We need a small eight-legged walking robot, the kind with Jansen's leg linkage, for our schools catalogue. Teachers want something that shows how turning becomes walking, with every moving part in view. I expect about 100 a year, and the parts, bought items included, should cost us no more than €90 a robot. Teachers must be able to change a broken leg part with ordinary hand tools.

It has to walk forwards and backwards, turn on the spot, and notice a wall ahead and steer away. I'd like at least 80 mm/s on a smooth classroom floor, with the feet lifting 15 mm so it gets over cables and rulers. If somebody switches it off mid-step it must stay standing, wherever the legs happen to be. Kids will lean on it: allow 25 N pressing down on each side of the body, with no lasting damage. It lives in a storage box measuring 240 x 220 x 150 mm inside, and it must fit with the legs in any position. Keep it under 500 g.

The schools already own our chargers, so it runs on 4.8 V nickel-metal hydride. The charger gives 0.2 A through a 3.5 x 1.3 mm barrel plug, centre positive. A charge should last 0.7 hours of walking. It's for indoor use, so dust and sticky fingers but no water. How you make it and who supplies it is up to you.

**Design reasoning**

## What the brief fixes

Turning on the spot means the two sides must be driven separately. Standing unpowered at any leg position means the centre of mass must always lie between the carrying feet. The load cases are:

- walking at the 500 g limit
- a stalled motor
- 25 N down on each side of the body

## How large the linkage can be

Jansen's proportions are fixed, so only the scale is free. The toe lifts about 22.4 units, so 15 mm needs at least 0.67 mm a unit. The heels swing out 107 units from the middle. At 1 mm a unit the robot would be about 222 mm long over its rounded joint ends. That still fits the box, but walking at 500 g would take 0.03 / 0.85 = 0.035 N m at each crank, all that the drive is rated for.

I take 0.85 mm a unit. That gives 19 mm of lift and a length of 190 mm at worst. The crank throw is 12.75 mm and the hips are 64.6 mm apart.

## Main choices

| Question | Chosen | Alternative, and why it loses |
|---|---|---|
| Drive | one gearmotor a side | one motor for both sides cannot turn on the spot |
| Crank speed | 2.5:1 gear stage, 60 rpm | crank on the motor shaft: 0.04 N m stalled, against about 0.03 needed to walk |
| Outer legs' crank | middle bearing in a bridge between the hip screws | overhung crank: 0.2 mm of play over a 6 mm hub gives 0.033 rad, or 1.8 mm at the outer legs |
| Leg pieces | laser-cut sheet | moulding: six shapes at an assumed €1,500 a tool add €90 to each robot in the first year |
| Battery place | under the motors, centred 9 mm behind the crank axis | ahead of the fore hips: 31 g x 59 mm / 450 g moves the balance 4.1 mm forward, past the toes |

## Torque from motor to crank

The motor is a common 48:1 plastic gearmotor with a double shaft. On 4.8 V it turns at about 150 rpm unloaded. A 10-tooth pinion drives a 25-tooth gear at module 2 and 35 mm centres.

Walking asks an estimated 0.027 N m at each crank, or 0.03 N m scaled to 500 g. The drive is rated at 0.035 N m and stalls at 0.1 N m. The tooth force is then 0.1 / 0.025 = 4 N. That puts about 4 / (3 x 2 x 0.35) = 2 MPa on the root of a gear tooth, which is light for acetal that yields near 60 MPa.

The teeth have 0.4 mm of backlash. At a 25 degree pressure angle the centres can close by 0.4 / (2 tan 25°) = 0.43 mm before the teeth bind. Pilots and plays add up to 0.35 mm, so nobody has to set the mesh.

## A crank built from flat discs

Each side has two opposed crank pins. Each pin carries a fore and an aft leg. As the pins are opposed, one of a side's two fore feet lifts while the other carries, and likewise aft.

Each pin is an M3 stud inside a 4 mm brass sleeve, on which the drive bars turn. Brass nuts with necks stand in reamed holes in the gear and webs, so a pin cannot cock. At 0.3 N m an M3 thread pulls about 0.3 / (0.2 x 0.003) = 500 N. The nut's flange bears on 39 mm², so the acetal sees 13 MPa.

An 11.8 mm aluminium journal runs in the bridge's 12 mm bore. The webs are clamped to its shoulders, whose friction carries the torque. Flats keep the pins opposed.

## Keeping stacked sheet in line

Commercial 3 mm sheet varies by 0.15 mm either way. Four sheets lie before the outer legs on the hips and four on the crank, so the error cancels if one robot's pieces come from one sheet. Spacers are turned to 0.03 mm, because about ten lie in a row on a hip screw.

Each stack of links gets 0.05 mm at each face. Its nut is run up snug and backed off a third of a turn.

The lower drive bar swings to 5.0 mm from the hip's centre. Half its 7 mm width plus the spacer's 4 mm radius is 7.5 mm, so a straight bar would strike. Its edge is hollowed to pass with 0.55 mm.

## Materials and processes

Acrylic is cheaper sheet, but it cracks at small screw holes under knocks. Acetal is tougher and slides dry on steel and brass, so the joints need no bearings.

| Pieces | Material | Process and what it asks |
|---|---|---|
| Plates, gears, webs, bridges, leg links | acetal, 3 mm | laser; locating holes reamed afterwards |
| Pinions | acetal, 5 mm | laser |
| Spacers | acetal | turned to length |
| Axle bushes, web nuts | brass C360 | turned |
| Pin sleeves | brass C260 | tube, sawn and faced |
| Journals | aluminium 6061-T6 | turned, flats milled |
| Tray | PETG, opaque | printed, with 45 degree slopes |
| Control board | FR4 | etched and placed |

Motors, pack, screws, nuts, washers and connectors are bought.

## Body, power and wiring

The plates stand 61 mm apart. That leaves 5.2 mm between the motors' spare shaft ends. Two tie screws and the tray join the plates.

The pack slides into the tray from behind, past a 2 mm hook on a 25 mm tongue. Bending the tongue 2 mm strains it by 3 x 2 x 2 / (2 x 25²), about 1 %.

The board holds the controller, the motor driver, the switch, the charge jack and two infrared eyes behind a bumper. A 3.3 V regulator feeds controller and eyes. Each motor has its own fuse, and the controller can stop a jammed one once its firmware is written. Motor leads are tied to posts on the tray and run under the gearboxes. No lead crosses a moving joint.

## Assembly and service

1. Fit hip screws, motor, axle bush, gear and pinion to each bare plate.
2. Screw the board into the tray, join the plates and plug in the motors.
3. Thread on the inner legs, then the middle web, journal and bridge.
4. Add the outer web, outer legs and end nuts.
5. Slide in the pack, plug it in and tie the leads.

Feet and outer bars come off by their joint screws. An inner link on a hip screw or crank pin means taking off the outer legs, the middle and outer webs and the bridge, and breaking thread-locked nuts. To change a motor, the left plate comes off first; its fore legs stand in the way of one tray screw.

## Check against the brief

| Target | Verdict |
|---|---|
| Box 240 x 220 x 150 mm | met: 211 wide over the outer pins, about 190 long at worst, 129 high |
| Under 500 g | to be weighed; the budget is 400 g, but the pieces add up to about 450 g |
| 80 mm/s | missed by this sum, and still to be tested; two steps of about 50 mm a turn give 100 mm/s at the unloaded 60 rpm, but a load of 0.027 out of 0.1 N m could leave as little as 73 mm/s |
| Feet lift 15 mm | met: 19 mm |
| Both ways, and turning on the spot | separate drives allow it; to be tested |
| Stands at any leg position | to be tested; toes reach about 6.5 mm fore and aft as the feet change over, and the balance lies up to an estimated 4.2 mm forward, leaving about 2 mm; the gearing's friction must also hold the cranks |
| 25 N on each side | to be tested; an estimated 24 MPa in the plates springs back, well under acetal's yield, but hip screws, crank pins and legs have still to be worked out |
| Notices a wall and steers away | not shown; the eyes are there, but the firmware isn't in the design yet and must be written, then tested |
| 4.8 V and the schools' charger | met by the four-cell pack and matching jack |
| 0.7 h | to be tested; 400 mAh / 0.55 A = 0.73 h, with little to spare |
| Repair with hand tools | met, but slow for the inner legs |
| €90 | not costed; sheet without tooling, common gearmotors and dry joints serve it, but all parts must be priced before release |
| Every moving part in view | missed inside the gearmotors; they need clear cases, unless the buyer agrees that open legs, cranks and crank gears are enough |
| Dust and sticky fingers | to be tested; joints and crank gears are open, but run without grease |

Three weak spots remain:

- Under a hard hand an aft hip screw may tilt by about 0.1 rad and bind the crank until the hand lifts. A tie at the aft hips or thicker plates must cure it, at more weight.
- The joints' end play lets a toe rock sideways by an estimated 2.4 mm. Inner and outer legs run about 18 mm apart, so they still pass each other.
- That play is set by feel, so a careless builder can make a stiff or a loose leg. The building notes must say how freely a finished leg swings.

## Too slow once the legs carry weight

Before release, both gearmotors in the model that follows must give way to ones that turn as fast unloaded but stall at 0.2 N m or more at the crank, which leaves 100 x (1 - 0.03 / 0.2) = 85 mm/s even at 500 g; the 0.03 N m is an estimate, so a robot must still be timed with them. They draw more current when stalled and pinch a finger harder, so pinch force, motor driver, fuses, jam cut-out and gear teeth have to be worked out again, and run time and price with them.

design.py (build123d, millimetres) builds the pieces and their assembly, and ends with product, the parts list, where each made piece names the folder of its shop programs. Its other words: bodies: what moves as one, the first standing still; joins: how the copies of a body hold; joints: a tree, each at 0 in the pose drawn; flexible: thin and springy; loops: pins that close a linkage; couples: gears, screws, belts and cables; cables: drawn only; order: each copy with the way it comes from, and how far; show: about six seconds of the product at work; limbs: a latch, tab or flap that bends as part of its piece; yearly: how many are made in a year; spec: the ratings, loads, sizes and flows of such a product; drives: what moves each axis; balances: it walks, flies, swims or balances. Part 1 of 2:

FILE: design.py
"""An eight-legged Jansen walker of laser-cut sheet, with one gearmotor a side."""
import math

from build123d import *


# x runs across the body, y forward, z up. Places in the side view are (y, z) from the middle between the hips.
SHEET = 3                           # extruded, and sold +-0.15; hips and crank hold the same number of sheets, so that cancels between them
BODY_GAP = 61                       # between the side plates
FACE = BODY_GAP / 2 + SHEET         # a plate's outer face: the stacks are measured from it
PLAY = 0.05                         # at each face in a stack of links: its nut is run up snug, then backed off a third of a turn; more lets a leg rock sideways
M3_HOLE, M4_HOLE = 3.2, 4.2

# Jansen's linkage at 0.85 mm a unit
UNIT = 0.85
HIP_Y, CRANK_Z, THROW = 38 * UNIT, 7.8 * UNIT, 15 * UNIT
UPPER_BAR, LOWER_BAR = 50 * UNIT, 61.9 * UNIT
HIP_TOP, HIP_ELBOW, TOP_ELBOW = 41.5 * UNIT, 40.1 * UNIT, 55.8 * UNIT
ROCKER, OUTER_BAR = 39.3 * UNIT, 39.4 * UNIT
KNEE_HEEL, KNEE_TOE, HEEL_TOE = 36.7 * UNIT, 49 * UNIT, 65.7 * UNIT
CRANK_AT = (0, CRANK_Z)
CRANK_ANGLE = {1: 193, -1: 10}      # of the inner pin, right and left
BAR_W = 7
ARM_W, CROTCH_R = 7.6, 2.5          # arms of the bell crank and the foot
TOE_R = 0.8
FORK_R = 1.5                        # between the foot's arms, where a sharp cut would start a crack
RELIEF_R, RELIEF_GAP = 9, 0.55      # the lower bar swings to 5 mm from the hip, and is hollowed to pass its spacer or nut
SPACER_D, SPACER_L = 8, 3           # turned to +-0.03, since ten of them lie in a row on a hip screw

# Gear stage, 2.5 : 1
MODULE, PINION_TEETH, GEAR_TEETH, PRESSURE_ANGLE = 2, 10, 25, 25
BACKLASH = 0.4                      # lets the centres close by 0.43, where pilots and plays add up to 0.35: the mesh needs no setting
PINION_T = 5                        # fills the shaft's end, and covers the gear wherever both float
MESH_ANGLE = 33.5                   # from the crank up to the motor shaft
CENTRES = MODULE * (PINION_TEETH + GEAR_TEETH) / 2
PINION_PLAY = 0.1                   # it slides onto the shaft's flats, between a shim and a screw
GEAR_GAP, PINION_GAP = 0.2, 0.3     # along their axes: to the bush's flange, and to the screw's head
SHIM_D, SHIM_HOLE, SHIM_T = 12, 6, 0.5                    # DIN 988

# Crank. Each pin is a stud that clamps its webs between web nuts, wide washers and a sleeve: 0.3 N m gives 500 N, and 13 MPa on the acetal.
# The same torque on the centre screw and the centre nut gives 7 MPa on the journal's shoulders.
WEB_D = 35
BUSH_D, BUSH_HOLE, BUSH_L = 5.8, 6, 8.3                   # its length is from the plate's face
FLANGE_D, FLANGE_T = 9, 1.8                               # keeps the inner pin's head 0.6 off the plate
SPIGOT_HOLE, SPIGOT_L = 5, 2.6                            # the bush's pilot in the plate
PILOT_PLAY, LEAD_IN = 0.05, 0.3
SPIGOT_D = SPIGOT_HOLE - PILOT_PLAY
NECK_HOLE, NECK_L = 4.6, 2.7                              # reamed for a web nut's neck; necks and keys are shorter than the thinnest sheet
WEB_NUT_FLATS, WEB_NUT_T = 8, 1.2
SLEEVE_D, SLEEVE_BORE, SLEEVE_EDGE = 4, 3.1, 0.1          # the drive bars run on it
SLEEVE_L = 18.8                                           # four bars and two spacers, with 0.14 to spare on the thickest sheet
JOURNAL_HOLE, JOURNAL_D = 12, 11.8
KEY_D, KEY_FLATS, KEY_PLAY = 7.8, 5, 0.1
BRIDGE_W, BRIDGE_BOSS = 10, 18

# Side plate
TIES = [(-20, 40), (41.5, 40)]
BROW = [(10, 44.3), (28, 54.2), (52, 53)]
HORNS = [(52, 53), (53.2, 57), (54.8, 56.6), (54.6, 51), (59.5, 55.8), (60.8, 54.9), (58.3, 50)]
CONTOUR = [(58.3, 50, 0), (66.5, 27, 38), (51, 1.5, 40), (37, -7.3, 11), (0, 7, 64), (-35.5, -7, 6.5), (-41.5, 8, 12), (-23, 47.7, 14), (-8, 45.2, 0)]   # y, z, radius
BACK = [(-8, 45.2), (-7, 44.3), (10, 44.3)]

# TT gearmotor, from its output shaft
BOX_W, BOX_H, BOX_NOSE, BOX_BACK, NOSE_R = 18.8, 22.5, 11.2, 25.8, 5
COLLAR_END, COLLAR_SIDE = 37.8, 18.6
CAN_W, CAN_SIDE, CAN_H, CAN_END = 15.6, 17, 20, 49.5
CAP_L, CAP_BEVEL, BEARING_D, BEARING_H = 3.5, 2.6, 3.2, 0.4
MOUNT_Y, MOUNT_PITCH, MOUNT_D = 20.6, 17.5, 3.1
SHAFT_D, SHAFT_FLATS, SHAFT_L, BOSS_D, BOSS_H = 5.4, 3.6, 37, 7.2, 0.8
BOSS_HOLE, SHAFT_HOLE, SHAFT_HOLE_L = 7.3, 1.8, 8
PEG_D, PEG_H = 4, 2
TAB_L, TAB_T, TAB_Y, TAB_HOLE = 5, 2.6, 13.8, 2.6
MOTOR_X = (BODY_GAP - BOX_W) / 2

# Inside it: a crown stage and three spur stages, stacked on a steel pin and on the output shaft
BOX_WALL, CAN_WALL, CAP_IN = 1.1, 0.5, 4
FINE_MODULE, FINE_BACKLASH = 0.5, 0.08
STAGES = [(8, 24), (9, 36), (17, 28), (13, 32)]           # pinion and wheel, from the rotor on
PIN_Y, PIN_D = FINE_MODULE * sum(STAGES[1]) / 2, 2
ROTOR_D, AIR_GAP, CORE_AT, CORE_L, COMMUTATOR_D = 12.6, 0.4, 10, 8, 4
TAG_Y, TAG_Z, BRUSH_W, BRUSH_T = 47.5, 5, 2, 0.3

# Battery, tray and board
PACK_L, PACK_W, PACK_R = 30, 21, 5  # four 2/3 AAA cells, two by two
PACK_Y = -9                         # behind the crank axis: it keeps the weight between the toes, which stand 6.5 fore and aft as the feet change over
TRAY_WALL, TRAY_FLOOR, TRAY_PLAY, TRAY_Z = 1.8, 2, 0.4, -15
GRIP_L, RIM_H, NOSE_BEVEL = 15, 6.4, 3                    # so much of the pack stands free for thumb and finger
EAVE_H, ROOF_SPAN = 20.1, 9                               # the roof's 45 degree slopes lie 0.3 over the pack's corners
TONGUE_W, TONGUE_L, SLIT, THUMB_L = 13, 25, 0.8, 12      # 4.5 N on the tab frees the pack, at 1 % strain
HOOK_H, HOOK_LAND, HOOK_RAMP, RIDGE = 2, 1, 30, 1         # the catching face is square; the ramp is an angle
CHEEK_Y, CHEEK_FOOT, CHEEK_TOP = 28.5, 1, 13.6
CHEEK_HOLES = [(31.5, 10.5), (47, 10.5)]
BUMPER_T, BUMPER_H, NOTCH_W, NOTCH_D = 6, 17, 14, 4
EYE_X, EYE_W, EYE_LOW, EYE_H, LAMP_X, LAMP_W, LAMP_Z = 11.5, 5, 1.5, 6.5, 18.6, 5.2, 2     # heights above the board
LAMP_Y, LAMP_BACK = 14.9, 3.8                             # its pads on the board, and from there to its base
LAMP_D, LAMP_L, LAMP_RIM_D, LAMP_RIM_T = 3, 5.2, 3.8, 1   # T-1 lamp
LEAD_PITCH, LEAD_T, LEAD_HOLE, SOLDER_D, SOLDER_H = 2.54, 0.5, 0.9, 1.7, 0.6
SHROUD_T, SHROUD_TAIL, SHROUD_LIP = 0.4, 2.5, 0.3         # heat-shrink tube: its wall, and how far it runs behind the lamp and past its tip
PILOT_D, TAPPING_HOLE = 1.9, 2.4
SEAT_Y, SEAT_Z, SEAT_L, TIE_SPAN, TIE_T, TIE_W, TIE_PLAY = 14, 5, 7, 3, 1, 2.5, 0.6        # a cable tie holds each motor's leads on a post
PACK_SEAT_Y, PACK_SEAT_FOOT = -8, 1.4                     # a low post does the same for the pack's leads
POST_D, POST_H, RIB_L = 5.5, 3.4, 25
BOARD_W, BOARD_H, BOARD_T, BOARD_R = 44, 36, 1.6, 2
BOARD_HOLES = [(-18.5, 7.5), (18.5, 7.5)]
PH = dict(pitch=2, socket=(7.6, 5.9, 4.8), plug=(4.8, 4.7, 3.4))       # JST PH, side entry, for the motors: length, width, height
XH = dict(pitch=2.5, socket=(11.5, 7.4, 6.1), plug=(5.7, 5.7, 4.1))    # JST XH, for the pack, whose plug is too large for a motor's socket
PLUG_OUT, PLUG_GRIP = 2, 0.04
SOCKETS = {"J1": (17.9, -BOARD_H / 2 - 2.5, 270), "J2": (BOARD_W / 2, -4, 0), "J3": (-BOARD_W / 2, -4, 180)}   # mouth on the board, and the way it faces
JACK_AT, JACK_L, JACK_W, JACK_H = (-18.5, -BOARD_H / 2 - 1.5), 11.5, 5, 7.4     # DC-002; its mouth faces aft along the pack's left side, with room for a plug 11 across
JACK_AXIS, JACK_BORE, JACK_PIN, JACK_DEPTH = 4.8, 3.8, 1.3, 9                   # takes a 3.5 x 1.3 barrel plug, centre positive
SWITCH_AT, SWITCH_L, SWITCH_W, SWITCH_H = (0, 13.4), 12.8, 6.8, 6.4
SWITCH_PITCH, SWITCH_HOLE = 4.7, 1.6
SLIDER_W, SLIDER_H, SLIDER_TRAVEL = 3.8, 5, 3
WIRE_D = 1.1

# Standard fasteners
NUT = {3: (5.5, 2.4), 4: (7, 3.2)}  # ISO 4032: across flats, height
THIN_NUT = 1.8                      # DIN 439 M3: height
LOCK_NUT = {3: 4, 4: 5}             # ISO 10511: height. A nut beside a moving link clamps nothing, so it has a nylon ring
WASHER_D, WASHER_T, WIDE_WASHER_D, WIDE_WASHER_T = 7, 0.5, 9, 0.8
CENTRE_WASHER_D, CENTRE_WASHER_T = 12, 1
SUNK_D, SUNK_H, SUNK_BELOW = 5.6, 1.65, 0.2               # DIN 965 M3 head, and how far it lies under the face
SINK_D = SUNK_D + 2 * (SUNK_H - (SUNK_D - 3) / 2 + SUNK_BELOW)
LOW_HEAD_D, LOW_HEAD_H = 6, 0.8                           # the centre screw's, which the drive bars pass over
COLLAR_HEAD_D, COLLAR_HEAD_T = 6, 0.5                     # the pinion screw's
LONG_SCREW, JOINT_SCREW, AXLE_SCREW, MOTOR_SCREW = 70, 16, 16, 25
HIP_SCREW, KNEE_SCREW = 75, 18                            # 2 to 5 longer, for a lock nut on thick sheet
INNER_PIN, OUTER_PIN, CENTRE_STUD = 34, 30, 12
STUD_TAIL, CENTRE_TAIL = 0.6, 0.4   # the outer pin and the centre stud end so far beyond their lock nuts; a drive bar passes over the stud
STUD_SOCKET, STUD_SOCKET_L = 1.5, 2                       # where a key holds them while those are run on
CENTRE_SCREW, BOARD_SCREW, TRAY_SCREW, PINION_SCREW = 6, 6.5, 9.5, 6.5

# The stack of one side, outward from the plate's face.
# Three sheets lie before the bridge and three before the journal; four lie before the outer legs, on the hips and on the crank alike.
# The journal floats in the bridge: the pins' nuts pass 1.85 inside it and 1.75 outside.
LAYER = SHEET + PLAY
INNER_X = NUT[4][1] + 3 * SPACER_L + PLAY                 # first layer of the inner legs
MID_NUT_X = INNER_X + 4 * LAYER + 3 * SPACER_L
BRIDGE_X = MID_NUT_X + NUT[4][1]
OUTER_X = BRIDGE_X + SHEET + NUT[4][1] + 3 * SPACER_L + PLAY
GEAR_X = FLANGE_T + GEAR_GAP
INNER_SLEEVE_X = GEAR_X + 2 * SHEET + WEB_NUT_T
MID_WEB_X = INNER_SLEEVE_X + SLEEVE_L + THIN_NUT + WIDE_WASHER_T
OUTER_SLEEVE_X = OUTER_X - SPACER_L - 2 * PLAY
OUTER_WEB_X = OUTER_SLEEVE_X - NUT[3][1] - WIDE_WASHER_T - SHEET
CENTRE_NUT_X = OUTER_WEB_X + SHEET + CENTRE_WASHER_T
JOURNAL_X = MID_WEB_X + SHEET
JOURNAL_L = OUTER_WEB_X - JOURNAL_X                       # between its shoulders
SHAFT_END = MOTOR_X + SHAFT_L / 2 - FACE
PINION_X = SHAFT_END - PINION_GAP - PINION_T


def polar(centre, radius, angle):
    return (centre[0] + radius * math.cos(math.radians(angle)), centre[1] + radius * math.sin(math.radians(angle)))


def heading(p, q):
    return math.degrees(math.atan2(q[1] - p[1], q[0] - p[0]))


def corner(a, b, opposite):
    """The angle between sides a and b of a triangle."""
    return math.degrees(math.acos((a * a + b * b - opposite * opposite) / (2 * a * b)))


def meshed(angle, teeth, mate_teeth, line):
    """The angle at which a gear's mate stands, if it lies along line."""
    return line + 180 + (180 - (angle - line) * teeth) / mate_teeth


def meet(p, to_p, q, to_q, hand):
    """The point at these distances from p and q: left of p-q for hand = 1, right of it for -1."""
    return polar(p, to_p, heading(p, q) + hand * corner(to_p, math.dist(p, q), to_q))


def leg_points(way, crank_angle):
    """The joints of a fore (way = 1) or aft (-1) leg."""
    hip, pin = (way * HIP_Y, 0), polar(CRANK_AT, THROW, crank_angle)
    top = meet(hip, HIP_TOP, pin, UPPER_BAR, -way)
    knee = meet(hip, ROCKER, pin, LOWER_BAR, way)
    elbow = meet(hip, HIP_ELBOW, top, TOP_ELBOW, -way)
    heel = meet(knee, KNEE_HEEL, elbow, OUTER_BAR, -way)
    toe = meet(knee, KNEE_TOE, heel, HEEL_TOE, -way)
    return dict(hip=hip, pin=pin, top=top, knee=knee, elbow=elbow, heel=heel, toe=toe)


HIPS = {way: (way * HIP_Y, 0) for way in (-1, 1)}
HIP_Z = TOE_R - min(leg_points(way, angle)["toe"][1] for way in HIPS for angle in CRANK_ANGLE.values())
SHAFT_AT = polar(CRANK_AT, CENTRES, MESH_ANGLE)
MOUNT_AT = (SHAFT_AT[0] - MOUNT_Y, SHAFT_AT[1] + MOUNT_PITCH / 2)  # the gearbox's other hole lies behind the gear, and stays empty
PACK_TAIL, POCKET_END = PACK_Y - PACK_L / 2, PACK_Y + PACK_L / 2 + TRAY_PLAY
HOOK_Y = PACK_TAIL - TRAY_PLAY
BOARD_Y, BOARD_Z = POCKET_END + TRAY_WALL + TRAY_PLAY + BOARD_H / 2, TRAY_Z + TRAY_FLOOR + POST_H
PAN_X, BUMPER_Y = BOARD_W / 2 + TRAY_PLAY, BOARD_Y + BOARD_H / 2 + TRAY_PLAY
SEAT_X = PAN_X + TIE_SPAN / 2
PACK_SEAT_X, PACK_SEAT_Z = SOCKETS["J1"][0], TRAY_Z + RIM_H
POSTS = [(SEAT_X, SEAT_Y, SEAT_Z), (-SEAT_X, SEAT_Y, SEAT_Z), (PACK_SEAT_X, PACK_SEAT_Y, PACK_SEAT_Z)]     # the middle of each one's top


# ---------------------------------------------------------------- sketches

def strip(p, q, width):
    """A round-ended strip from p to q."""
    with BuildSketch() as sketch:
        with Locations(((p[0] + q[0]) / 2, (p[1] + q[1]) / 2)):
            SlotCenterToCenter(math.dist(p, q), width, rotation=heading(p, q))
    return sketch.sketch


def double_d(diameter, flats):
    """A circle with two flats along x."""
    with BuildSketch() as sketch:
        Circle(diameter / 2)
        Rectangle(diameter + 1, flats, mode=Mode.INTERSECT)
    return sketch.sketch


def spur(teeth, module=MODULE, backlash=BACKLASH):
    """Involute teeth, the first on +x; each flank is two arcs, and radial under the base circle."""
    pitch = module * teeth / 2
    base, tip, root = pitch * math.cos(math.radians(PRESSURE_ANGLE)), pitch + module, pitch - 1.25 * module
    roll = lambda r: math.sqrt(max(r * r / base / base - 1, 0))
    involute = lambda r: roll(r) - math.atan(roll(r))
    half = lambda r: math.degrees((math.pi * module - backlash) / 4 / pitch + involute(pitch) - involute(r))
    radii = [base * math.hypot(1, roll(root) + (roll(tip) - roll(root)) * k) for k in (0, 0.35, 0.6, 0.8, 1)]
    with BuildSketch() as sketch:
        with BuildLine():
            for n in range(teeth):
                at = lambda r, hand, n=n: polar((0, 0), r, 360 * n / teeth + hand * half(r))
                for hand in (-1, 1):
                    if root < base:
                        Line(at(root, hand), at(base, hand))
                    ThreePointArc(*[at(r, hand) for r in radii[:3]])
                    ThreePointArc(*[at(r, hand) for r in radii[2:]])
                ThreePointArc(at(tip, -1), at(tip, 0), at(tip, 1))
                ThreePointArc(at(root, 1), polar((0, 0), root, 360 * (n + 0.5) / teeth), at(root, -1, n + 1))
        make_face()
    return sketch.sketch


def barrel(width, side, height, wall=0):
    """The section of a small motor, two flats and two arcs; with wall, the room inside it."""
    width, side, height = width - 2 * wall, side - 1.5 * wall, height - 2 * wall
    with BuildSketch() as sketch:
        with BuildLine():
            for k in (-1, 1):
                Line((k * width / 2, -side / 2), (k * width / 2, side / 2))
                ThreePointArc((-width / 2, k * side / 2), (0, k * height / 2), (width / 2, k * side / 2))
        make_face()
    return sketch.sketch


# ---------------------------------------------------------------- body and drive

def make_right_plate():
    with BuildPart() as plate:
        with BuildSketch():
            with BuildLine():
                ThreePointArc(*BROW)
                Polyline(*HORNS)
                FilletPolyline(*[c[:2] for c in CONTOUR], radius=[c[2] for c in CONTOUR[1:-1]])
                Polyline(*BACK)
            make_face()
            with Locations(*HIPS.values(), *TIES):
                Circle(M4_HOLE / 2, mode=Mode.SUBTRACT)
            with Locations(SHAFT_AT):  # pilot for the gearbox's boss, reamed in one jig with the axle's
                Circle(BOSS_HOLE / 2, mode=Mode.SUBTRACT)
            with Locations((SHAFT_AT[0] - PIN_Y, SHAFT_AT[1])):  # takes its peg
                Circle(PEG_D / 2 + 0.1, mode=Mode.SUBTRACT)
            with Locations(*CHEEK_HOLES):  # for the tray
                Circle(TAPPING_HOLE / 2, mode=Mode.SUBTRACT)
        extrude(amount=SHEET)
        with Locations((*CRANK_AT, SHEET)):  # pilot for the axle bush
            CounterSinkHole(SPIGOT_HOLE / 2, SPIGOT_HOLE / 2 + LEAD_IN, counter_sink_angle=90)
        with Locations((*MOUNT_AT, SHEET)):
            CounterSinkHole(M3_HOLE / 2, SINK_D / 2, counter_sink_angle=90)
    return plate.part


def make_left_plate():
    right = make_right_plate()
    with BuildPart() as plate:
        add(right)
        mirror(about=Plane.YZ, mode=Mode.REPLACE)
    return plate.part


def make_pinion():
    teeth, bore = spur(PINION_TEETH), double_d(SHAFT_D + PINION_PLAY, SHAFT_FLATS + PINION_PLAY)  # TT shaft, 5.4 with flats 3.6
    with BuildPart() as pinion:
        extrude(teeth, amount=PINION_T, dir=(0, 0, 1))
        extrude(bore, amount=PINION_T, mode=Mode.SUBTRACT)
        with Locations((0, 0, PINION_T)):  # lead-in, toward the plate
            CounterSinkHole(M3_HOLE / 2, SHAFT_D / 2 + LEAD_IN, counter_sink_angle=90)
    return pinion.part


def make_crank_gear():
    teeth = spur(GEAR_TEETH)
    with BuildPart() as gear:
        extrude(teeth, amount=SHEET, dir=(0, 0, 1))
        Hole(BUSH_HOLE / 2)
        with Locations((THROW, 0)):  # for the inner pin's head
            Hole(NECK_HOLE / 2)
    return gear.part


def web(centre, spare_hole):
    with BuildPart() as disc:
        with BuildSketch():
            Circle(WEB_D / 2)
            with Locations((THROW, 0)):
                Circle(NECK_HOLE / 2, mode=Mode.SUBTRACT)
            with Locations((-THROW, 0)):
                Circle(spare_hole / 2, mode=Mode.SUBTRACT)
        extrude(amount=SHEET)
        extrude(centre, amount=SHEET, mode=Mode.SUBTRACT)
    return disc.part


def make_gear_web():
    with BuildSketch() as bore:
        Circle(BUSH_HOLE / 2)
    return web(bore.sketch, M3_HOLE)


def make_keyed_web():
    """Either hole takes a pin, so it goes on any way round."""
    return web(double_d(KEY_D + KEY_PLAY, KEY_FLATS + KEY_PLAY), NECK_HOLE)


def stepped(*steps):
    """A turned piece of (diameter, length) steps up from z = 0, with a lead-in at each end."""
    with BuildPart() as part:
        z = 0
        for diameter, length in steps:
            with BuildSketch(Plane.XY.offset(z)):
                Circle(diameter / 2)
            extrude(amount=length)
            z += length
        rims = part.edges().filter_by(GeomType.CIRCLE).sort_by(Axis.Z)
        chamfer([rims[0], rims[-1]], LEAD_IN)
    return part.part


BUSH_STEPS = [(SPIGOT_D, SPIGOT_L), (FLANGE_D, FLANGE_T), (BUSH_D, BUSH_L - FLANGE_T)]
JOURNAL_STEPS = [(KEY_D, NECK_L), (JOURNAL_D, JOURNAL_L), (KEY_D, NECK_L)]


def make_axle_bush():
    """Its spigot fixes the gear's centre; the axle screw clamps its flange to the plate, and the gear runs free on it."""
    blank = stepped(*BUSH_STEPS)
    with BuildPart() as bush:
        add(blank)
        Hole(M3_HOLE / 2)
    return bush.part


def make_journal():
    """Runs in the bridge. Each web is clamped to a full shoulder, whose friction carries the torque; the flats keep the pins opposed."""
    blank, length = stepped(*JOURNAL_STEPS), JOURNAL_L + 2 * NECK_L
    with BuildPart() as journal:
        add(blank)
        Hole(3 / 2)  # M3, tapped from both ends
        for z in (0, length - NECK_L):
            with BuildSketch(Plane.XY.offset(z)):
                Rectangle(JOURNAL_D, JOURNAL_D)
                Rectangle(JOURNAL_D, KEY_FLATS, mode=Mode.SUBTRACT)
            extrude(amount=NECK_L, mode=Mode.SUBTRACT)
    return journal.part


def make_web_nut():
    """A crank pin's shoulder: its neck stands in the web's reamed hole, and its flange bears on the face"""
    with BuildPart() as part:
        with BuildSketch():
            RegularPolygon(WEB_NUT_FLATS / 2, 6, major_radius=False)
        extrude(amount=-WEB_NUT_T)
        with BuildSketch():
            Circle((NECK_HOLE - PILOT_PLAY) / 2)
        extrude(amount=NECK_L)
        chamfer(part.edges().sort_by(Axis.Z)[-1], LEAD_IN)
        Hole(3 / 2)
    return part.part


def make_pin_sleeve():
    tube = ring(SLEEVE_D, SLEEVE_BORE, SLEEVE_L)
    with BuildPart() as sleeve:
        add(tube)
        chamfer(sleeve.edges().filter_by(GeomType.CIRCLE).group_by(SortBy.RADIUS)[-1], SLEEVE_EDGE)
    return sleeve.part


def make_bridge():
    arms = [strip(hip, CRANK_AT, BRIDGE_W) for hip in HIPS.values()]
    with BuildPart() as bridge:
        with BuildSketch():
            add(arms)
            with Locations(CRANK_AT):  # the crank's middle bearing
                Circle(BRIDGE_BOSS / 2)
            with Locations(*HIPS.values()):
                Circle(M4_HOLE / 2, mode=Mode.SUBTRACT)
        extrude(amount=SHEET)
        with Locations((*CRANK_AT, SHEET)):  # reamed, with a lead-in toward the plate
            CounterSinkHole(JOURNAL_HOLE / 2, JOURNAL_HOLE / 2 + LEAD_IN, counter_sink_angle=90)
    return bridge.part


def ring(outside, bore, height):
    with BuildPart() as part:
        with BuildSketch():
            Circle(outside / 2)
            Circle(bore / 2, mode=Mode.SUBTRACT)
        extrude(amount=height)
    return part.part


def make_pivot_spacer():
    return ring(SPACER_D, M4_HOLE, SPACER_L)


def make_joint_spacer():
    return ring(SPACER_D, M3_HOLE, SPACER_L)


# ---------------------------------------------------------------- legs

def bar(length, first_hole=M3_HOLE, relief=None):
    blank = strip((0, 0), (length, 0), BAR_W)
    with BuildPart() as link:
        with BuildSketch():
            add(blank)
            Circle(first_hole / 2, mode=Mode.SUBTRACT)
            with Locations((length, 0)):
                Circle(M3_HOLE / 2, mode=Mode.SUBTRACT)
            if relief:
                with Locations(relief):
                    Circle(RELIEF_R, mode=Mode.SUBTRACT)
        extrude(amount=SHEET)
    return link.part


def make_rocker_bar():
    return bar(ROCKER, M4_HOLE)


def make_outer_bar():
    return bar(OUTER_BAR)


def make_upper_bar():
    return bar(UPPER_BAR, M4_HOLE)


def make_lower_bar():
    hip = meet((0, 0), math.hypot(HIP_Y, CRANK_Z) - THROW, (LOWER_BAR, 0), ROCKER, 1)  # where it comes nearest
    return bar(LOWER_BAR, M4_HOLE, relief=(hip[0], hip[1] - SPACER_D / 2 - RELIEF_GAP + RELIEF_R))


def make_bell_crank():
    """The upper triangle, open between hip and elbow."""
    hip, top = (0, 0), (HIP_TOP, 0)
    elbow = meet(hip, HIP_ELBOW, top, TOP_ELBOW, -1)
    arms = [strip(top, end, ARM_W) for end in (hip, elbow)]
    with BuildPart() as link:
        with BuildSketch() as outline:
            add(arms)
            fillet(outline.vertices().sort_by_distance((HIP_TOP - 1.5 * ARM_W, -ARM_W / 2, 0))[0], CROTCH_R)
            Circle(M4_HOLE / 2, mode=Mode.SUBTRACT)
            with Locations(top, elbow):
                Circle(M3_HOLE / 2, mode=Mode.SUBTRACT)
        extrude(amount=SHEET)
    return link.part


def make_foot():
    """A claw: two arms from the toe to knee and heel, straight inside and bowed outside."""
    toe, spread = (0, 0), corner(KNEE_TOE, HEEL_TOE, KNEE_HEEL)
    crotch = polar(toe, ARM_W / 2 / math.sin(math.radians(spread / 2)), -spread / 2)
    arms = [(polar(toe, KNEE_TOE, 0), 0, 1), (polar(toe, HEEL_TOE, -spread), -spread, -1)]
    with BuildPart() as foot:
        with BuildSketch() as outline:
            with BuildLine():
                tips = [polar(toe, TOE_R, 180 - spread / 2 - hand * 65) for _, _, hand in arms]
                ThreePointArc(tips[0], polar(toe, TOE_R, 180 - spread / 2), tips[1])
                for (eye, angle, hand), tip in zip(arms, tips):
                    inside, outside = polar(eye, ARM_W / 2, angle - hand * 90), polar(eye, ARM_W / 2, angle + hand * 90)
                    Line(crotch, inside)
                    ThreePointArc(inside, polar(eye, ARM_W / 2, angle), outside)
                    TangentArc(outside, tip, tangent=polar(toe, -1, angle))
            make_face()
            fillet(outline.vertices().sort_by_distance((*crotch, 0))[0], FORK_R)
            with Locations(*[eye for eye, _, _ in arms]):
                Circle(M3_HOLE / 2, mode=Mode.SUBTRACT)
        extrude(amount=SHEET, dir=(0, 0, 1))
    return foot.part


# ---------------------------------------------------------------- tray and board

def make_tray():
    """Hangs under the motors and ties the plates above the fore hips. The board lies in its pan, behind a bumper; the pack slides into its pocket from behind."""
    inside = PACK_W / 2 + TRAY_PLAY
    slope = inside - ROOF_SPAN / 2
    roof = EAVE_H + slope
    outside, side, tip, front = inside + TRAY_WALL, PAN_X + TRAY_WALL, BODY_GAP / 2, BUMPER_Y + BUMPER_T
    bed, foot, top = BOARD_Z - TRAY_Z, CHEEK_FOOT - TRAY_Z, CHEEK_TOP - TRAY_Z
    across = lambda y: Plane.XZ.offset(-y)
    with BuildPart() as tray:
        # Pocket: roofed in front, with low sides where the pack is gripped
        with BuildSketch(across(PACK_TAIL)) as section:
            Rectangle(outside, roof + TRAY_WALL, align=Align.MIN)
            chamfer(section.vertices().sort_by_distance((outside, roof, 0))[0], slope + TRAY_WALL / 2)
        extrude(amount=PACK_TAIL - POCKET_END - TRAY_WALL)
        with BuildSketch(across(PACK_TAIL)):
            Polygon((0, TRAY_FLOOR), (inside, TRAY_FLOOR), (inside, EAVE_H), (ROOF_SPAN / 2, roof), (0, roof), align=None)
        extrude(amount=PACK_TAIL - POCKET_END, mode=Mode.SUBTRACT)
        with Locations((0, PACK_TAIL, RIM_H)):
            Box(outside, GRIP_L, roof, align=Align.MIN, mode=Mode.SUBTRACT)

        # Latch: a tongue in the floor, which lies along the layers; the pack comes free when its tab is pressed down
        with Locations((TONGUE_W / 2, HOOK_Y, 0)):
            Box(SLIT, TONGUE_L, TRAY_FLOOR, align=Align.MIN, mode=Mode.SUBTRACT)
        with BuildSketch(Plane.YZ):
            with Locations((HOOK_Y, TRAY_FLOOR)):
                ramp = HOOK_LAND + HOOK_H / math.tan(math.radians(HOOK_RAMP))
                Polygon((0, HOOK_H), (-HOOK_LAND, HOOK_H), (-ramp, 0), (2 * RIDGE - THUMB_L, 0), (-THUMB_L, RIDGE), (-THUMB_L, -TRAY_FLOOR),
                        (TRAY_PLAY, -TRAY_FLOOR), (TRAY_PLAY, 0), (0, 0), align=None)
        extrude(amount=TONGUE_W / 2)

        # Pan, with a rib and a post under the board
        with Locations((0, POCKET_END, 0)):
            Box(side, front - POCKET_END, RIM_H, align=Align.MIN)
        with Locations((0, BUMPER_Y, 0)):
            Box(side, BUMPER_T, BUMPER_H, align=Align.MIN)
        with Locations((0, POCKET_END + TRAY_WALL, TRAY_FLOOR)):
            Box(PAN_X, BUMPER_Y - POCKET_END - TRAY_WALL, RIM_H, align=Align.MIN, mode=Mode.SUBTRACT)
        with Locations((inside, POCKET_END + TRAY_WALL, 0)):
            Box(TRAY_WALL, RIB_L, bed, align=Align.MIN)
        with Locations((BOARD_HOLES[1][0], BOARD_Y + BOARD_HOLES[1][1], 0)):
            Cylinder(POST_D / 2, bed, align=(Align.CENTER, Align.CENTER, Align.MIN))
            Hole(PILOT_D / 2)

        # Bumper: a notch for a finger at the switch, a window for each eye, and a slot for its lamp's shroud
        with BuildSketch(across(BUMPER_Y)):
            with Locations((0, BUMPER_H)):
                Rectangle(NOTCH_W, 2 * NOTCH_D)
            with Locations((EYE_X, bed + BOARD_T + EYE_LOW)):
                Rectangle(EYE_W, EYE_H, align=(Align.CENTER, Align.MIN))
            with Locations((LAMP_X, bed + BOARD_T + LAMP_Z + BUMPER_H / 2)):
                SlotCenterToCenter(BUMPER_H, LAMP_W, rotation=90)
        extrude(amount=-BUMPER_T, mode=Mode.SUBTRACT)

        # Cheek, on a 45 degree gusset that clears the hip screw's head
        with BuildSketch(across(CHEEK_Y)):
            Polygon((PAN_X, 0), (side, 0), (side, foot), (tip, foot + tip - side), (tip, top), (PAN_X, top), align=None)
        extrude(amount=CHEEK_Y - front)
        with BuildSketch(Plane.YZ.offset(tip)):
            with Locations(*[(y, z - TRAY_Z) for y, z in CHEEK_HOLES]):
                Circle(PILOT_D / 2)
        extrude(amount=PAN_X - tip, mode=Mode.SUBTRACT)

        mirror(about=Plane.YZ)

        # Posts for the leads, each with a slot for its tie; the pack's stands on a foot beside the pocket
        with Locations((inside, PACK_SEAT_Y, 0)):
            Box(PACK_SEAT_X - inside, SEAT_L, PACK_SEAT_FOOT, align=(Align.MIN, Align.CENTER, Align.MIN))
        for x, y, z in POSTS:
            with Locations((x, y, 0)):
                Box(TIE_SPAN, SEAT_L, z - TRAY_Z, align=(Align.CENTER, Align.CENTER, Align.MIN))
            with Locations((x, y, z - TRAY_Z - TIE_SPAN)):
                Box(TIE_SPAN, TIE_W + TIE_PLAY, TIE_T + TIE_PLAY, align=(Align.CENTER, Align.CENTER, Align.MAX), mode=Mode.SUBTRACT)
        chamfer(tray.edges().filter_by(Axis.X).group_by(Axis.Y)[-1].sort_by(Axis.Z)[0], NOSE_BEVEL)
    return tray.part


def make_control_board():
    with BuildPart() as board:
        with BuildSketch():
            RectangleRounded(BOARD_W, BOARD_H, BOARD_R)
            with Locations(*BOARD_HOLES):
                Circle(TAPPING_HOLE / 2, mode=Mode.SUBTRACT)
            with Locations(SWITCH_AT), GridLocations(SWITCH_PITCH, 0, 3, 1):
                Circle(SWITCH_HOLE / 2, mode=Mode.SUBTRACT)
            with Locations((-LAMP_X, LAMP_Y), (LAMP_X, LAMP_Y)), GridLocations(LEAD_PITCH, 0, 2, 1):
                Circle(LEAD_HOLE / 2, mode=Mode.SUBTRACT)
        extrude(amount=BOARD_T)
    return board.part


# ---------------------------------------------------------------- bought units

def make_gearbox():
    """Its shaft lies on x, and +x goes against the plate."""
    collar, can = barrel(BOX_W, COLLAR_SIDE, BOX_H - 0.2), barrel(CAN_W, CAN_SIDE, CAN_H)
    mounts = [(-MOUNT_Y, k * MOUNT_PITCH / 2) for k in (-1, 1)]
    with BuildPart() as box:
        for wall, mode in ((0, Mode.ADD), (BOX_WALL, Mode.SUBTRACT)):
            with BuildSketch(Plane.YZ) as side:
                with Locations(((BOX_NOSE - BOX_BACK) / 2, 0)):
                    Rectangle(BOX_NOSE + BOX_BACK - 2 * wall, BOX_H - 2 * wall)
                fillet(side.vertices().group_by(Axis.X)[-1], NOSE_R - wall)
                if wall:
                    with Locations(*mounts):
                        Circle(MOUNT_D / 2 + wall, mode=Mode.SUBTRACT)
            extrude(amount=BOX_W / 2 - wall, both=True, mode=mode)
        with BuildSketch(Plane.XZ.offset(BOX_BACK)):
            add(collar)
            add(can, mode=Mode.SUBTRACT)
        extrude(amount=COLLAR_END - BOX_BACK)
        with BuildSketch(Plane.XZ.offset(BOX_BACK)):
            Circle(3)
        extrude(amount=-BOX_WALL, mode=Mode.SUBTRACT)
        with BuildSketch(Plane.YZ):
            with Locations((BOX_NOSE + TAB_L / 2, 0)):
                Rectangle(TAB_L, TAB_L)
            with Locations((TAB_Y, 0)):
                Circle(TAB_HOLE / 2, mode=Mode.SUBTRACT)
        extrude(amount=TAB_T / 2, both=True)
        for k in (-1, 1):
            with BuildSketch(Plane.YZ.offset(k * BOX_W / 2)):
                Circle(BOSS_D / 2)
            extrude(amount=k * BOSS_H)
        with BuildSketch(Plane.YZ.offset(BOX_W / 2)):
            with Locations((-PIN_Y, 0)):
                Circle(PEG_D / 2)
        extrude(amount=PEG_H)
        with BuildSketch(Plane.YZ):
            Circle(SHAFT_D / 2 + 0.05)
            with Locations(*mounts):
                Circle(MOUNT_D / 2)
        extrude(amount=BOX_W, both=True, mode=Mode.SUBTRACT)
        with Locations((0, -PIN_Y, 0)):
            Cylinder(PIN_D / 2, BOX_W - BOX_WALL, rotation=(0, 90, 0), mode=Mode.SUBTRACT)
    return box.part


def make_motor_can():
    outside, inside = barrel(CAN_W, CAN_SIDE, CAN_H), barrel(CAN_W, CAN_SIDE, CAN_H, CAN_WALL)
    with BuildPart() as can:
        extrude(Plane.XZ.offset(BOX_BACK) * outside, amount=CAN_END - BOX_BACK, dir=(0, -1, 0))
        extrude(Plane.XZ.offset(BOX_BACK + CAN_WALL) * inside, amount=CAN_END, dir=(0, -1, 0), mode=Mode.SUBTRACT)
        with Locations((0, -BOX_BACK, 0)):  # front bearing
            Cylinder(3, 2 * BOX_WALL, rotation=(90, 0, 0))
            Cylinder(PIN_D / 2 + 0.02, 2 * BOX_WALL, rotation=(90, 0, 0), mode=Mode.SUBTRACT)
        with Locations((CAN_W / 2, -CAN_END, 0)):  # window for the brushes
            Box(2 * CAN_WALL, CAP_IN, 2 * TAG_Z + 4, align=(Align.CENTER, Align.MIN, Align.CENTER), mode=Mode.SUBTRACT)
    return can.part


def make_motor_cap():
    outside, inside = barrel(CAN_W, CAN_SIDE, CAN_H), barrel(CAN_W, CAN_SIDE, CAN_H, CAN_WALL)
    with BuildPart() as cap:
        extrude(Plane.XZ.offset(CAN_END) * outside, amount=CAP_L, dir=(0, -1, 0))
        chamfer(cap.faces().sort_by(Axis.Y)[0].edges(), CAP_BEVEL)
        extrude(Plane.XZ.offset(CAN_END) * inside, amount=CAP_IN, dir=(0, 1, 0))
        with Locations((CAN_W / 2, -CAN_END, 0)):
            Box(CAN_WALL, CAP_IN, 2 * TAG_Z + 4, align=(Align.MAX, Align.MIN, Align.CENTER))
        with BuildSketch(Plane.XZ.offset(CAN_END + CAP_L)):  # rear bearing
            Circle(BEARING_D / 2)
        extrude(amount=BEARING_H)
        with Locations((0, -CAN_END, 0)):
            Cylinder(COMMUTATOR_D, CAP_IN, rotation=(-90, 0, 0), align=(Align.CENTER, Align.CENTER, Align.MIN), mode=Mode.SUBTRACT)
            Cylinder(PIN_D / 2 + 0.02, 2 * (CAP_L + BEARING_H), rotation=(90, 0, 0), mode=Mode.SUBTRACT)
        with Locations(*[(CAN_W / 2, -TAG_Y, k * (COMMUTATOR_D + BRUSH_T) / 2) for k in (-1, 1)]):
            Box(CAN_W, BRUSH_W, BRUSH_T, mode=Mode.SUBTRACT)
    return cap.part


def make_brush():
    """Lies on the commutator, and ends outside in a solder tag."""
    with BuildPart() as brush:
        with Locations((CAN_W / 2, 0, COMMUTATOR_D / 2)):
            Box(CAN_W / 2 + 1, BRUSH_W, BRUSH_T, align=(Align.MAX, Align.CENTER, Align.MIN))
            Box(BRUSH_T, BRUSH_W, TAG_Z - 1, align=(Align.MIN, Align.CENTER, Align.MIN))
    return brush.part


def make_magnet():
    inside = barrel(CAN_W, CAN_SIDE, CAN_H, CAN_WALL)
    with BuildPart() as magnet:
        with BuildSketch(Plane.XZ):
            add(inside)
            with Locations((0, COMMUTATOR_D)):
                Rectangle(CAN_W, CAN_H, align=(Align.CENTER, Align.MIN), mode=Mode.INTERSECT)
            Circle(ROTOR_D / 2 + AIR_GAP, mode=Mode.SUBTRACT)
        extrude(amount=CORE_L / 2 + 2, both=True)
    return magnet.part


def poles():
    with BuildSketch() as sketch:
        Circle(ROTOR_D / 2)
        Circle(ROTOR_D / 2 - 1, mode=Mode.SUBTRACT)
        with PolarLocations(ROTOR_D / 2, 3, start_angle=60):
            Rectangle(4, 2, mode=Mode.SUBTRACT)
        with PolarLocations(ROTOR_D / 4, 3):
            Rectangle(ROTOR_D / 2 - 1, 2)
        Circle(COMMUTATOR_D / 2)
    return sketch.sketch


def make_rotor():
    """Shaft, three-pole core, commutator and pinion; z runs toward the gears from the can's face."""
    core, pinion = poles(), spur(STAGES[0][0], FINE_MODULE, FINE_BACKLASH)
    back, front = CAN_END + CAP_L + 1.5 - BOX_BACK, BOX_BACK - PIN_Y - FINE_MODULE * STAGES[0][1] / 2 + 1
    with BuildPart() as rotor:
        with Locations((0, 0, (front - back) / 2)):
            Cylinder(PIN_D / 2, front + back)
        with Locations((0, 0, BOX_BACK - TAG_Y)):
            Cylinder(COMMUTATOR_D / 2, CAP_IN - 0.2)
        extrude(Pos(0, 0, -CORE_AT) * core, amount=CORE_L / 2, both=True)
        extrude(Pos(0, 0, front) * pinion, amount=4.5, dir=(0, 0, -1))
    return rotor.part


def make_winding():
    """One of three coils, round its pole."""
    with BuildPart() as coil:
        with BuildSketch(Plane.YZ.offset(COMMUTATOR_D / 2)):
            RectangleRounded(5.4, CORE_L + 4, 2)
            Rectangle(2, CORE_L, mode=Mode.SUBTRACT)
        extrude(amount=2.4)
    return coil.part


def cluster(bore, *steps):
    """A moulded gear: (teeth, from, to) along z, where no teeth is a plain hub."""
    wheels = [(spur(teeth, FINE_MODULE, FINE_BACKLASH) if teeth else None, low, high) for teeth, low, high in steps]
    with BuildPart() as gear:
        for teeth, low, high in wheels:
            with BuildSketch(Plane.XY.offset(low)):
                add(teeth) if teeth else Circle(bore / 2 + 0.8)
                Circle(bore / 2, mode=Mode.SUBTRACT)
            extrude(amount=high - low, dir=(0, 0, 1))
    return gear.part


def make_gear_pin():
    with BuildPart() as pin:
        Cylinder(PIN_D / 2, BOX_W - BOX_WALL)
    return pin.part


def make_crown_gear():
    pitch, face = FINE_MODULE * STAGES[0][1] / 2, -FINE_MODULE * (STAGES[0][0] / 2 + 1.5)
    pinion = cluster(PIN_D + 0.1, (STAGES[1][0], -8.1, -4.3), (0, -4.3, 2.6))
    with BuildPart() as gear:
        add(pinion)
        with BuildSketch(Plane.XY.offset(face)):
            Circle(pitch + 0.7)
            Circle(PIN_D / 2 + 0.05, mode=Mode.SUBTRACT)
        extrude(amount=-1.5)
        with BuildSketch(Plane.XY.offset(face)):
            with PolarLocations(pitch, STAGES[0][1]):
                Rectangle(1.2, 0.35)
        extrude(amount=0.9)
    return gear.part


def make_second_gear():
    return cluster(SHAFT_D + 0.1, (0, -8.1, -7), (STAGES[1][1], -7, -4.8), (0, -4.8, 2.4), (STAGES[2][0], 2.4, 5))


def make_third_gear():
    return cluster(PIN_D + 0.1, (STAGES[2][1], 2.8, 4.7), (STAGES[3][0], 4.7, 8.1))


def make_output_shaft():
    flats, wheel = double_d(SHAFT_D, SHAFT_FLATS), cluster(SHAFT_D, (STAGES[3][1], 5.2, 7.6), (0, 7.6, 8.1))
    with BuildPart() as shaft:
        Cylinder(SHAFT_D / 2, BOX_W + 2 * BOSS_H)
        add(wheel)
        extrude(flats, amount=SHAFT_L / 2, both=True)
        for end in shaft.faces().sort_by(Axis.Z)[0], shaft.faces().sort_by(Axis.Z)[-1]:
            with Locations(end):
                Hole(SHAFT_HOLE / 2, SHAFT_HOLE_L)
    return shaft.part


def make_switch():
    """SS-12D10 slide switch, 3 A."""
    with BuildPart() as case:
        Box(SWITCH_L, SWITCH_W, SWITCH_H, align=(Align.CENTER, Align.CENTER, Align.MIN))
        with Locations((0, 0, SWITCH_H)):
            Box(SLIDER_W + SLIDER_TRAVEL, SLIDER_W + 0.1, SWITCH_H, mode=Mode.SUBTRACT)
    return case.part


def make_switch_slider():
    with BuildPart() as slider:
        with Locations((0, 0, SWITCH_H / 2)):
            Box(SLIDER_W, SLIDER_W, SWITCH_H / 2 + SLIDER_H, align=(Align.CENTER, Align.CENTER, Align.MIN))
        chamfer(slider.edges().group_by(Axis.Z)[-1], LEAD_IN)
    return slider.part


def lamp_barrel(wall, start, end):
    """The lamp's rim and barrel from y = start to end, made thicker by wall; its base is at y = 0."""
    with BuildPart() as part:
        for diameter, reach in ((LAMP_RIM_D, LAMP_RIM_T + wall), (LAMP_D, end)):
            with BuildSketch(Plane.XZ.offset(-start)):
                Circle(diameter / 2 + wall)
            extrude(amount=start - reach)
    return part.part


def make_lamp():
    """Looks along +y; its leads are bent down through the board, and soldered."""
    body = lamp_barrel(0, 0, LAMP_L - LAMP_D / 2)
    with BuildPart() as lamp:
        add(body)
        with Locations((0, LAMP_L - LAMP_D / 2, 0)):
            Sphere(LAMP_D / 2, arc_size1=0, rotation=(-90, 0, 0), align=(Align.CENTER, Align.CENTER, Align.MIN))
        with Locations((0, -LAMP_BACK, 0)), GridLocations(LEAD_PITCH, 0, 2, 1):
            Box(LEAD_T, LAMP_BACK, LEAD_T, align=(Align.CENTER, Align.MIN, Align.CENTER))
            with Locations((0, 0, LEAD_T / 2)):
                Box(LEAD_T, LEAD_T, LAMP_Z + BOARD_T + 2 * LEAD_T, align=(Align.CENTER, Align.CENTER, Align.MAX))
            with Locations((0, 0, -LAMP_Z)):
                Cone(SOLDER_D / 2, LEAD_HOLE / 2, SOLDER_H, align=(Align.CENTER, Align.CENTER, Align.MIN))
    return lamp.part


def make_lamp_shroud():
    """Shrunk over the lamp and pinched shut on its leads: light leaves only by its mouth, 7 ahead of the receiver's lens."""
    outside, inside = lamp_barrel(SHROUD_T, -SHROUD_T, LAMP_L + SHROUD_LIP), lamp_barrel(0, 0, LAMP_L + SHROUD_LIP)
    with BuildPart() as shroud:
        add(outside)
        Box(LAMP_RIM_D, SHROUD_TAIL, LEAD_T + 2 * SHROUD_T, align=(Align.CENTER, Align.MAX, Align.CENTER))
        add(inside, mode=Mode.SUBTRACT)
        with GridLocations(LEAD_PITCH, 0, 2, 1):
            Box(LEAD_T, SHROUD_TAIL, LEAD_T, align=(Align.CENTER, Align.MAX, Align.CENTER), mode=Mode.SUBTRACT)
    return shroud.part


def make_charge_jack():
    """The mouth at y = 0 faces -y."""
    with BuildPart() as jack:
        Box(JACK_W, JACK_L, JACK_H, align=(Align.CENTER, Align.MIN, Align.MIN))
        with BuildSketch(Plane.XZ):
            with Locations((0, JACK_AXIS)):
                Circle(JACK_BORE / 2)
                Circle(JACK_PIN / 2, mode=Mode.SUBTRACT)
        extrude(amount=-JACK_DEPTH, mode=Mode.SUBTRACT)
        with BuildSketch(Plane.XZ):  # the pin ends inside the mouth
            with Locations((0, JACK_AXIS)):
                Circle(JACK_BORE / 2)
        extrude(amount=-JACK_PIN, mode=Mode.SUBTRACT)
    return jack.part


def make_battery():
    with BuildPart() as pack:
        with BuildSketch(Plane.XZ):
            RectangleRounded(PACK_W, PACK_W, PACK_R)
        extrude(amount=PACK_L / 2, both=True)
    return pack.part


def jst_socket(series):
    """The mouth at x = 0 faces +x."""
    height = series["socket"][2]
    with BuildPart() as socket:
        Box(*series["socket"], align=(Align.MAX, Align.CENTER, Align.MIN))
        with Locations((0, 0, height / 2)):
            Box(*series["plug"], align=(Align.MAX, Align.CENTER, Align.CENTER), mode=Mode.SUBTRACT)
            Box(series["plug"][0], 1, height, align=(Align.MAX, Align.CENTER, Align.MIN), mode=Mode.SUBTRACT)
    return socket.part


def jst_plug(series):
    """With its polarising rib."""
    (_, width, height), (reach, across, thick) = series["socket"], series["plug"]
    with BuildPart() as plug:
        with Locations((0, 0, height / 2)):
            Box(reach, across + PLUG_GRIP, thick + PLUG_GRIP, align=(Align.MAX, Align.CENTER, Align.CENTER))
            Box(reach, 1, height / 2 - 0.2, align=(Align.MAX, Align.CENTER, Align.MIN))
            Box(PLUG_OUT, width, height - 0.4, align=(Align.MIN, Align.CENTER, Align.CENTER))
    return plug.part


def make_socket():
    return jst_socket(PH)


def make_plug():
    return jst_plug(PH)


def make_pack_socket():
    return jst_socket(XH)


def make_pack_plug():
    return jst_plug(XH)

def make_cable_tie():
    """As drawn tight: through the post's slot, and over the leads."""
    top, half = TIE_SPAN + WIRE_D, TIE_SPAN / 2
    inside = [(-half, 0), (half, 0), (half, top), (-half, top)]
    with BuildPart() as tie:
        with BuildSketch():
            Polygon(*inside, align=None)
            offset(amount=TIE_T)
            Polygon(*inside, align=None, mode=Mode.SUBTRACT)
        extrude(amount=TIE_W / 2, both=True)
        with Locations((0, top, 0)):
            Box(4, 3.5, 4.5, align=(Align.CENTER, Align.MIN, Align.CENTER))
    return tie.part


# ---------------------------------------------------------------- fasteners

def screw(d, length, head, point=None, recess="cross"):
    """head: the outline (r, z) from the shank out and up to the crown; three points in a tuple are an arc."""
    point = point or (0.38 * d, 0.12 * d)
    with BuildPart() as part:
        with BuildSketch(Plane.XZ):
            with BuildLine():
                edge, dome = head[:-1], head[-1]
                crown = dome[-1][1]
                Polyline(dome[-1], (0, crown), (0, -length), (point[0], -length), (d / 2, point[1] - length), *edge, dome[0])
                ThreePointArc(*dome) if len(dome) == 3 else Line(*dome)
            make_face()
        revolve(axis=Axis.Z)
        with BuildSketch(Plane.XY.offset(crown)):
            if recess == "cross":
                Rectangle(0.95 * d, 0.22 * d)
                Rectangle(0.22 * d, 0.95 * d)
            else:
                RegularPolygon(d / 3, 6, major_radius=False)
        extrude(amount=-0.42 * d, mode=Mode.SUBTRACT)
    return part.part


def pan_screw(d, length, head_d, head_h, point=None):
    r = head_d / 2
    return screw(d, length, [(d / 2, 0), (r, 0), ((r, 0.42 * head_h), (0.87 * r, 0.77 * head_h), (0.58 * r, head_h))], point)


def sunk_screw(length):
    rim = SUNK_H - (SUNK_D - 3) / 2
    return screw(3, length, [(1.5, -SUNK_H), ((SUNK_D / 2, -rim), (SUNK_D / 2, 0))])


def nut(d, flats, height):
    with BuildPart() as part:
        with BuildSketch(Plane.XZ):
            edge = 0.1 * flats
            Polygon((d / 2, 0), (flats / 2, 0), (flats / 2 + edge, 0.58 * edge), (flats / 2 + edge, height - 0.58 * edge), (flats / 2, height), (d / 2, height), align=None)
        revolve(axis=Axis.Z)
        with BuildSketch():
            RegularPolygon(flats / 2 + 0.001, 6, major_radius=False)
        extrude(amount=height, mode=Mode.INTERSECT)
    return part.part


def lock_nut(d):
    flats, height = NUT[d]
    hexagon = nut(d, flats, height)
    with BuildPart() as part:
        add(hexagon)
        with BuildSketch(Plane.XY.offset(height)):
            Circle(0.47 * flats)
            Circle(d / 2, mode=Mode.SUBTRACT)
        extrude(amount=LOCK_NUT[d] - height)
        fillet(part.edges().group_by(Axis.Z)[-1].sort_by(SortBy.RADIUS)[-1], 0.15 * flats)
    return part.part


def tapping_screw(length):
    return pan_screw(2.2, length, 4.2, 1.8, point=(0.2, 1.75))


def make_long_screw():
    return pan_screw(4, LONG_SCREW, 7, 2.6)


def make_hip_screw():
    return pan_screw(4, HIP_SCREW, 7, 2.6)


def make_joint_screw():
    return pan_screw(3, JOINT_SCREW, 5.6, 2.4)


def make_knee_screw():
    return pan_screw(3, KNEE_SCREW, 5.6, 2.4)


def make_axle_screw():
    return pan_screw(3, AXLE_SCREW, 5.6, 2.4)


def stud(length):
    """From z = 0 down to its tip."""
    with BuildPart() as part:
        Cylinder(3 / 2, length, align=(Align.CENTER, Align.CENTER, Align.MAX))
        chamfer(part.edges().sort_by(Axis.Z)[0], LEAD_IN)
    return part.part


def socket_stud(length):
    blank = stud(length)
    with BuildPart() as part:
        add(blank)
        with BuildSketch():
            RegularPolygon(STUD_SOCKET / 2, 6, major_radius=False)
        extrude(amount=-STUD_SOCKET_L, mode=Mode.SUBTRACT)
    return part.part


def make_outer_pin():
    return socket_stud(OUTER_PIN)


def make_centre_stud():
    return socket_stud(CENTRE_STUD)


def make_inner_pin():
    return stud(INNER_PIN)


def make_motor_screw():
    return sunk_screw(MOTOR_SCREW)


def make_centre_screw():
    r = LOW_HEAD_D / 2
    return screw(3, CENTRE_SCREW, [(1.5, 0), (r, 0), ((r, LOW_HEAD_H - LEAD_IN), (r - LEAD_IN, LOW_HEAD_H))], recess="hex")


def make_pinion_screw():
    r, t = COLLAR_HEAD_D / 2, COLLAR_HEAD_T
    return screw(2.2, PINION_SCREW, [(1.1, 0), (r, 0), (r, t), ((2, t), (1.7, t + 0.8), (1.1, t + 1.2))], point=(0.2, 1.75))


def make_board_screw():
    return tapping_screw(BOARD_SCREW)


def make_tray_screw():
    return tapping_screw(TRAY_SCREW)


def make_m4_nut():
    return nut(4, *NUT[4])


def make_m3_nut():
    return nut(3, *NUT[3])


def make_thin_m3_nut():
    return nut(3, NUT[3][0], THIN_NUT)


def make_m4_lock_nut():
    return lock_nut(4)


def make_m3_lock_nut():
    return lock_nut(3)


def make_shim():
    return ring(SHIM_D, SHIM_HOLE, SHIM_T)


def make_wide_washer():
    return ring(WIDE_WASHER_D, M3_HOLE, WIDE_WASHER_T)


def make_centre_washer():
    return ring(CENTRE_WASHER_D, M3_HOLE, CENTRE_WASHER_T)


def make_washer():
    return ring(WASHER_D, M3_HOLE, WASHER_T)


# ---------------------------------------------------------------- where everything goes
# The left side carries the same four legs as the right, about half a turn of the crank behind

SIDES = {1: "right", -1: "left"}
places, bodies, hip_screws, inner_pins = {}, {"frame": []}, {}, {}
joints, loops, couples, drives, joins, cables, order = [], [], [], [], [], [], []


def spot(side, x, p):
    return [side * (FACE + x), p[0], p[1] + HIP_Z]


def axial(side, x, p, out=1, angle=90):
    """A piece's z along an axle, outward or inward, with its origin x beyond the plate."""
    return Plane(spot(side, x, p), x_dir=(0, *polar((0, 0), 1, angle)), z_dir=(side * out, 0, 0)).location


def laid(side, x, p, angle=0, hand=1):
    """A piece of sheet in the layer that starts at x; hand = -1 turns it over."""
    return axial(side, x + SHEET * (side != hand), p, side * hand, angle)


def put(piece, place, body="frame"):
    places.setdefault(piece, []).append(place)
    bodies.setdefault(body, []).append(f"{piece}-{len(places[piece])}")
    return bodies[body][-1]


def step(side, copies, out=1, travel=75):
    return {"put": copies, "from": [side * out, 0, 0], "travel": travel}


def group(name, steps, side, travel=75):
    return [{"group": name, "steps": steps}, step(side, ["@" + name], travel=travel)]


def hinge(name, on, moves, at, axis=(-1, 0, 0)):
    joints.append({"name": name, "type": "hinge", "on": on, "moves": moves, "at": at, "axis": list(axis)})


def stack(side, *copies, travel=80):
    """One after the other, from outside."""
    return [step(side, [copy], travel=travel) for copy in copies]


def spacers(side, hip, x, count):
    return [put("Pivot spacer", laid(side, x + k * SPACER_L, hip)) for k in range(count)]


def leg_pair(side, pair, x0, crank_angle):
    """A fore and an aft leg on one crank pin, in five layers. Gives the steps: each link goes singly onto its hip screw or the pin, and the joints are screwed up after."""
    # The hinges have no stops: the linkage swings the hip 56, the rocker 86, the elbow 102 and the knee 128 degrees.
    # Spacers and joint screws are free to turn, and are listed with one link each
    crank = f"{SIDES[side]} crank"
    x = [x0 + k * LAYER for k in range(6)]
    layers, closing = [[] for _ in range(5)], []
    for way, end in ((-1, "aft"), (1, "fore")):
        p, leg = leg_points(way, crank_angle), f"{SIDES[side]} {pair} {end}"
        upper, lower, rocker = (0, 3, 2) if way < 0 else (4, 2, 3)
        link = lambda piece, body, k, a, b: put(piece, laid(side, x[k], p[a], heading(p[a], p[b]), way), f"{leg} {body}")
        for piece, body, k, a, b in (("Bell crank", "bell crank", 1, "hip", "top"), ("Rocker bar", "rocker", 0, "hip", "knee"), ("Rocker bar", "second rocker", rocker, "hip", "knee"),
                                     ("Upper bar", "upper bar", upper, "pin", "top"), ("Lower bar", "lower bar", lower, "pin", "knee")):
            layers[k].append(link(piece, body, k, a, b))
        if way > 0:
            layers[2] += spacers(side, p["hip"], x[2], 1)
            closing += [{"put": [put("Joint spacer", laid(side, x[k], p["top"]), f"{leg} bell crank")], "from": [0, 0, 1], "travel": 30} for k in (2, 3)]
        else:
            layers[1].append(put("Pin spacer", laid(side, x[1], p["pin"]), crank))
        screws, nuts = {}, {}
        for at, body, first, last in (("top", "bell crank", min(upper, 1), max(upper, 1)), ("knee", "rocker", 0, 3), ("elbow", "outer bars", 0, 2), ("heel", "outer bars", 0, 2)):
            screws[at] = put("Knee screw" if last - first == 3 else "Joint screw", axial(side, x[last + 1], p[at]), f"{leg} {body}")
            nuts[at] = put("M3 lock nut", axial(side, x[first] - PLAY, p[at], -1), f"{leg} {body}")
        behind = lambda copy, clear, out: {"put": [copy], "path": [[-side * clear, 0, 0], out]}
        closing += [{"put": [nuts["top"]], "from": [0, 0, 1], "travel": 30}, *stack(side, screws["top"]),  # the nut is held in a spanner, and the screw driven into it
                    {"put": [link("Foot", "foot", 1, "toe", "knee")], "from": [0, 0, -1], "travel": 30}, *stack(side, screws["knee"]), behind(nuts["knee"], 6, [0, 0, -60]),
                    *stack(side, link("Outer bar", "outer bars", 2, "elbow", "heel"), screws["elbow"], screws["heel"]),
                    behind(link("Outer bar", "outer bars", 0, "elbow", "heel"), 10, [0, way * 40, 0]), *(behind(nuts[at], 7, [0, way * 40, 0]) for at in ("elbow", "heel"))]
        mid = lambda k, at: spot(side, x[k] + SHEET / 2, p[at])
        hinge(f"{leg} hip", "frame", f"{leg} bell crank", mid(1, "hip"))
        hinge(f"{leg} rocker", "frame", f"{leg} rocker", mid(0, "hip"))
        hinge(f"{leg} second rocker", "frame", f"{leg} second rocker", mid(rocker, "hip"))
        hinge(f"{leg} upper pin", crank, f"{leg} upper bar", mid(upper, "pin"))
        hinge(f"{leg} lower pin", crank, f"{leg} lower bar", mid(lower, "pin"))
        hinge(f"{leg} elbow", f"{leg} bell crank", f"{leg} outer bars", mid(1, "elbow"))
        hinge(f"{leg} knee", f"{leg} rocker", f"{leg} foot", mid(1, "knee"))
        for a, b, at in (("upper bar", "bell crank", mid(upper, "top")), ("lower bar", "rocker", mid(lower, "knee")),
                         ("second rocker", "rocker", mid(rocker, "knee")), ("foot", "outer bars", mid(1, "heel"))):
            loops.append({"between": [f"{leg} {a}", f"{leg} {b}"], "at": at, "axis": [1, 0, 0]})
    return stack(side, *(copy for layer in layers for copy in layer)), closing


def side_plate(side):
    """The plate, with two pivot screws locked into it."""
    plate = put("Right plate", laid(1, -SHEET, (0, 0))) if side > 0 else put("Left plate", laid(-1, -SHEET, (0, 0), 180, -1))
    hip_screws[side] = {way: put("Hip screw", axial(side, -SHEET, hip, -1)) for way, hip in HIPS.items()}
    return [{"put": [plate]}, step(side, list(hip_screws[side].values()), -1, 80),
            step(side, [put("M4 nut", axial(side, 0, hip)) for hip in HIPS.values()])]


def pinion_angle(side):
    """In mesh with the gear, and with the shaft's flats nearly upright."""
    return 72 + (meshed(CRANK_ANGLE[side], GEAR_TEETH, PINION_TEETH, MESH_ANGLE) - 72) % (360 / PINION_TEETH)
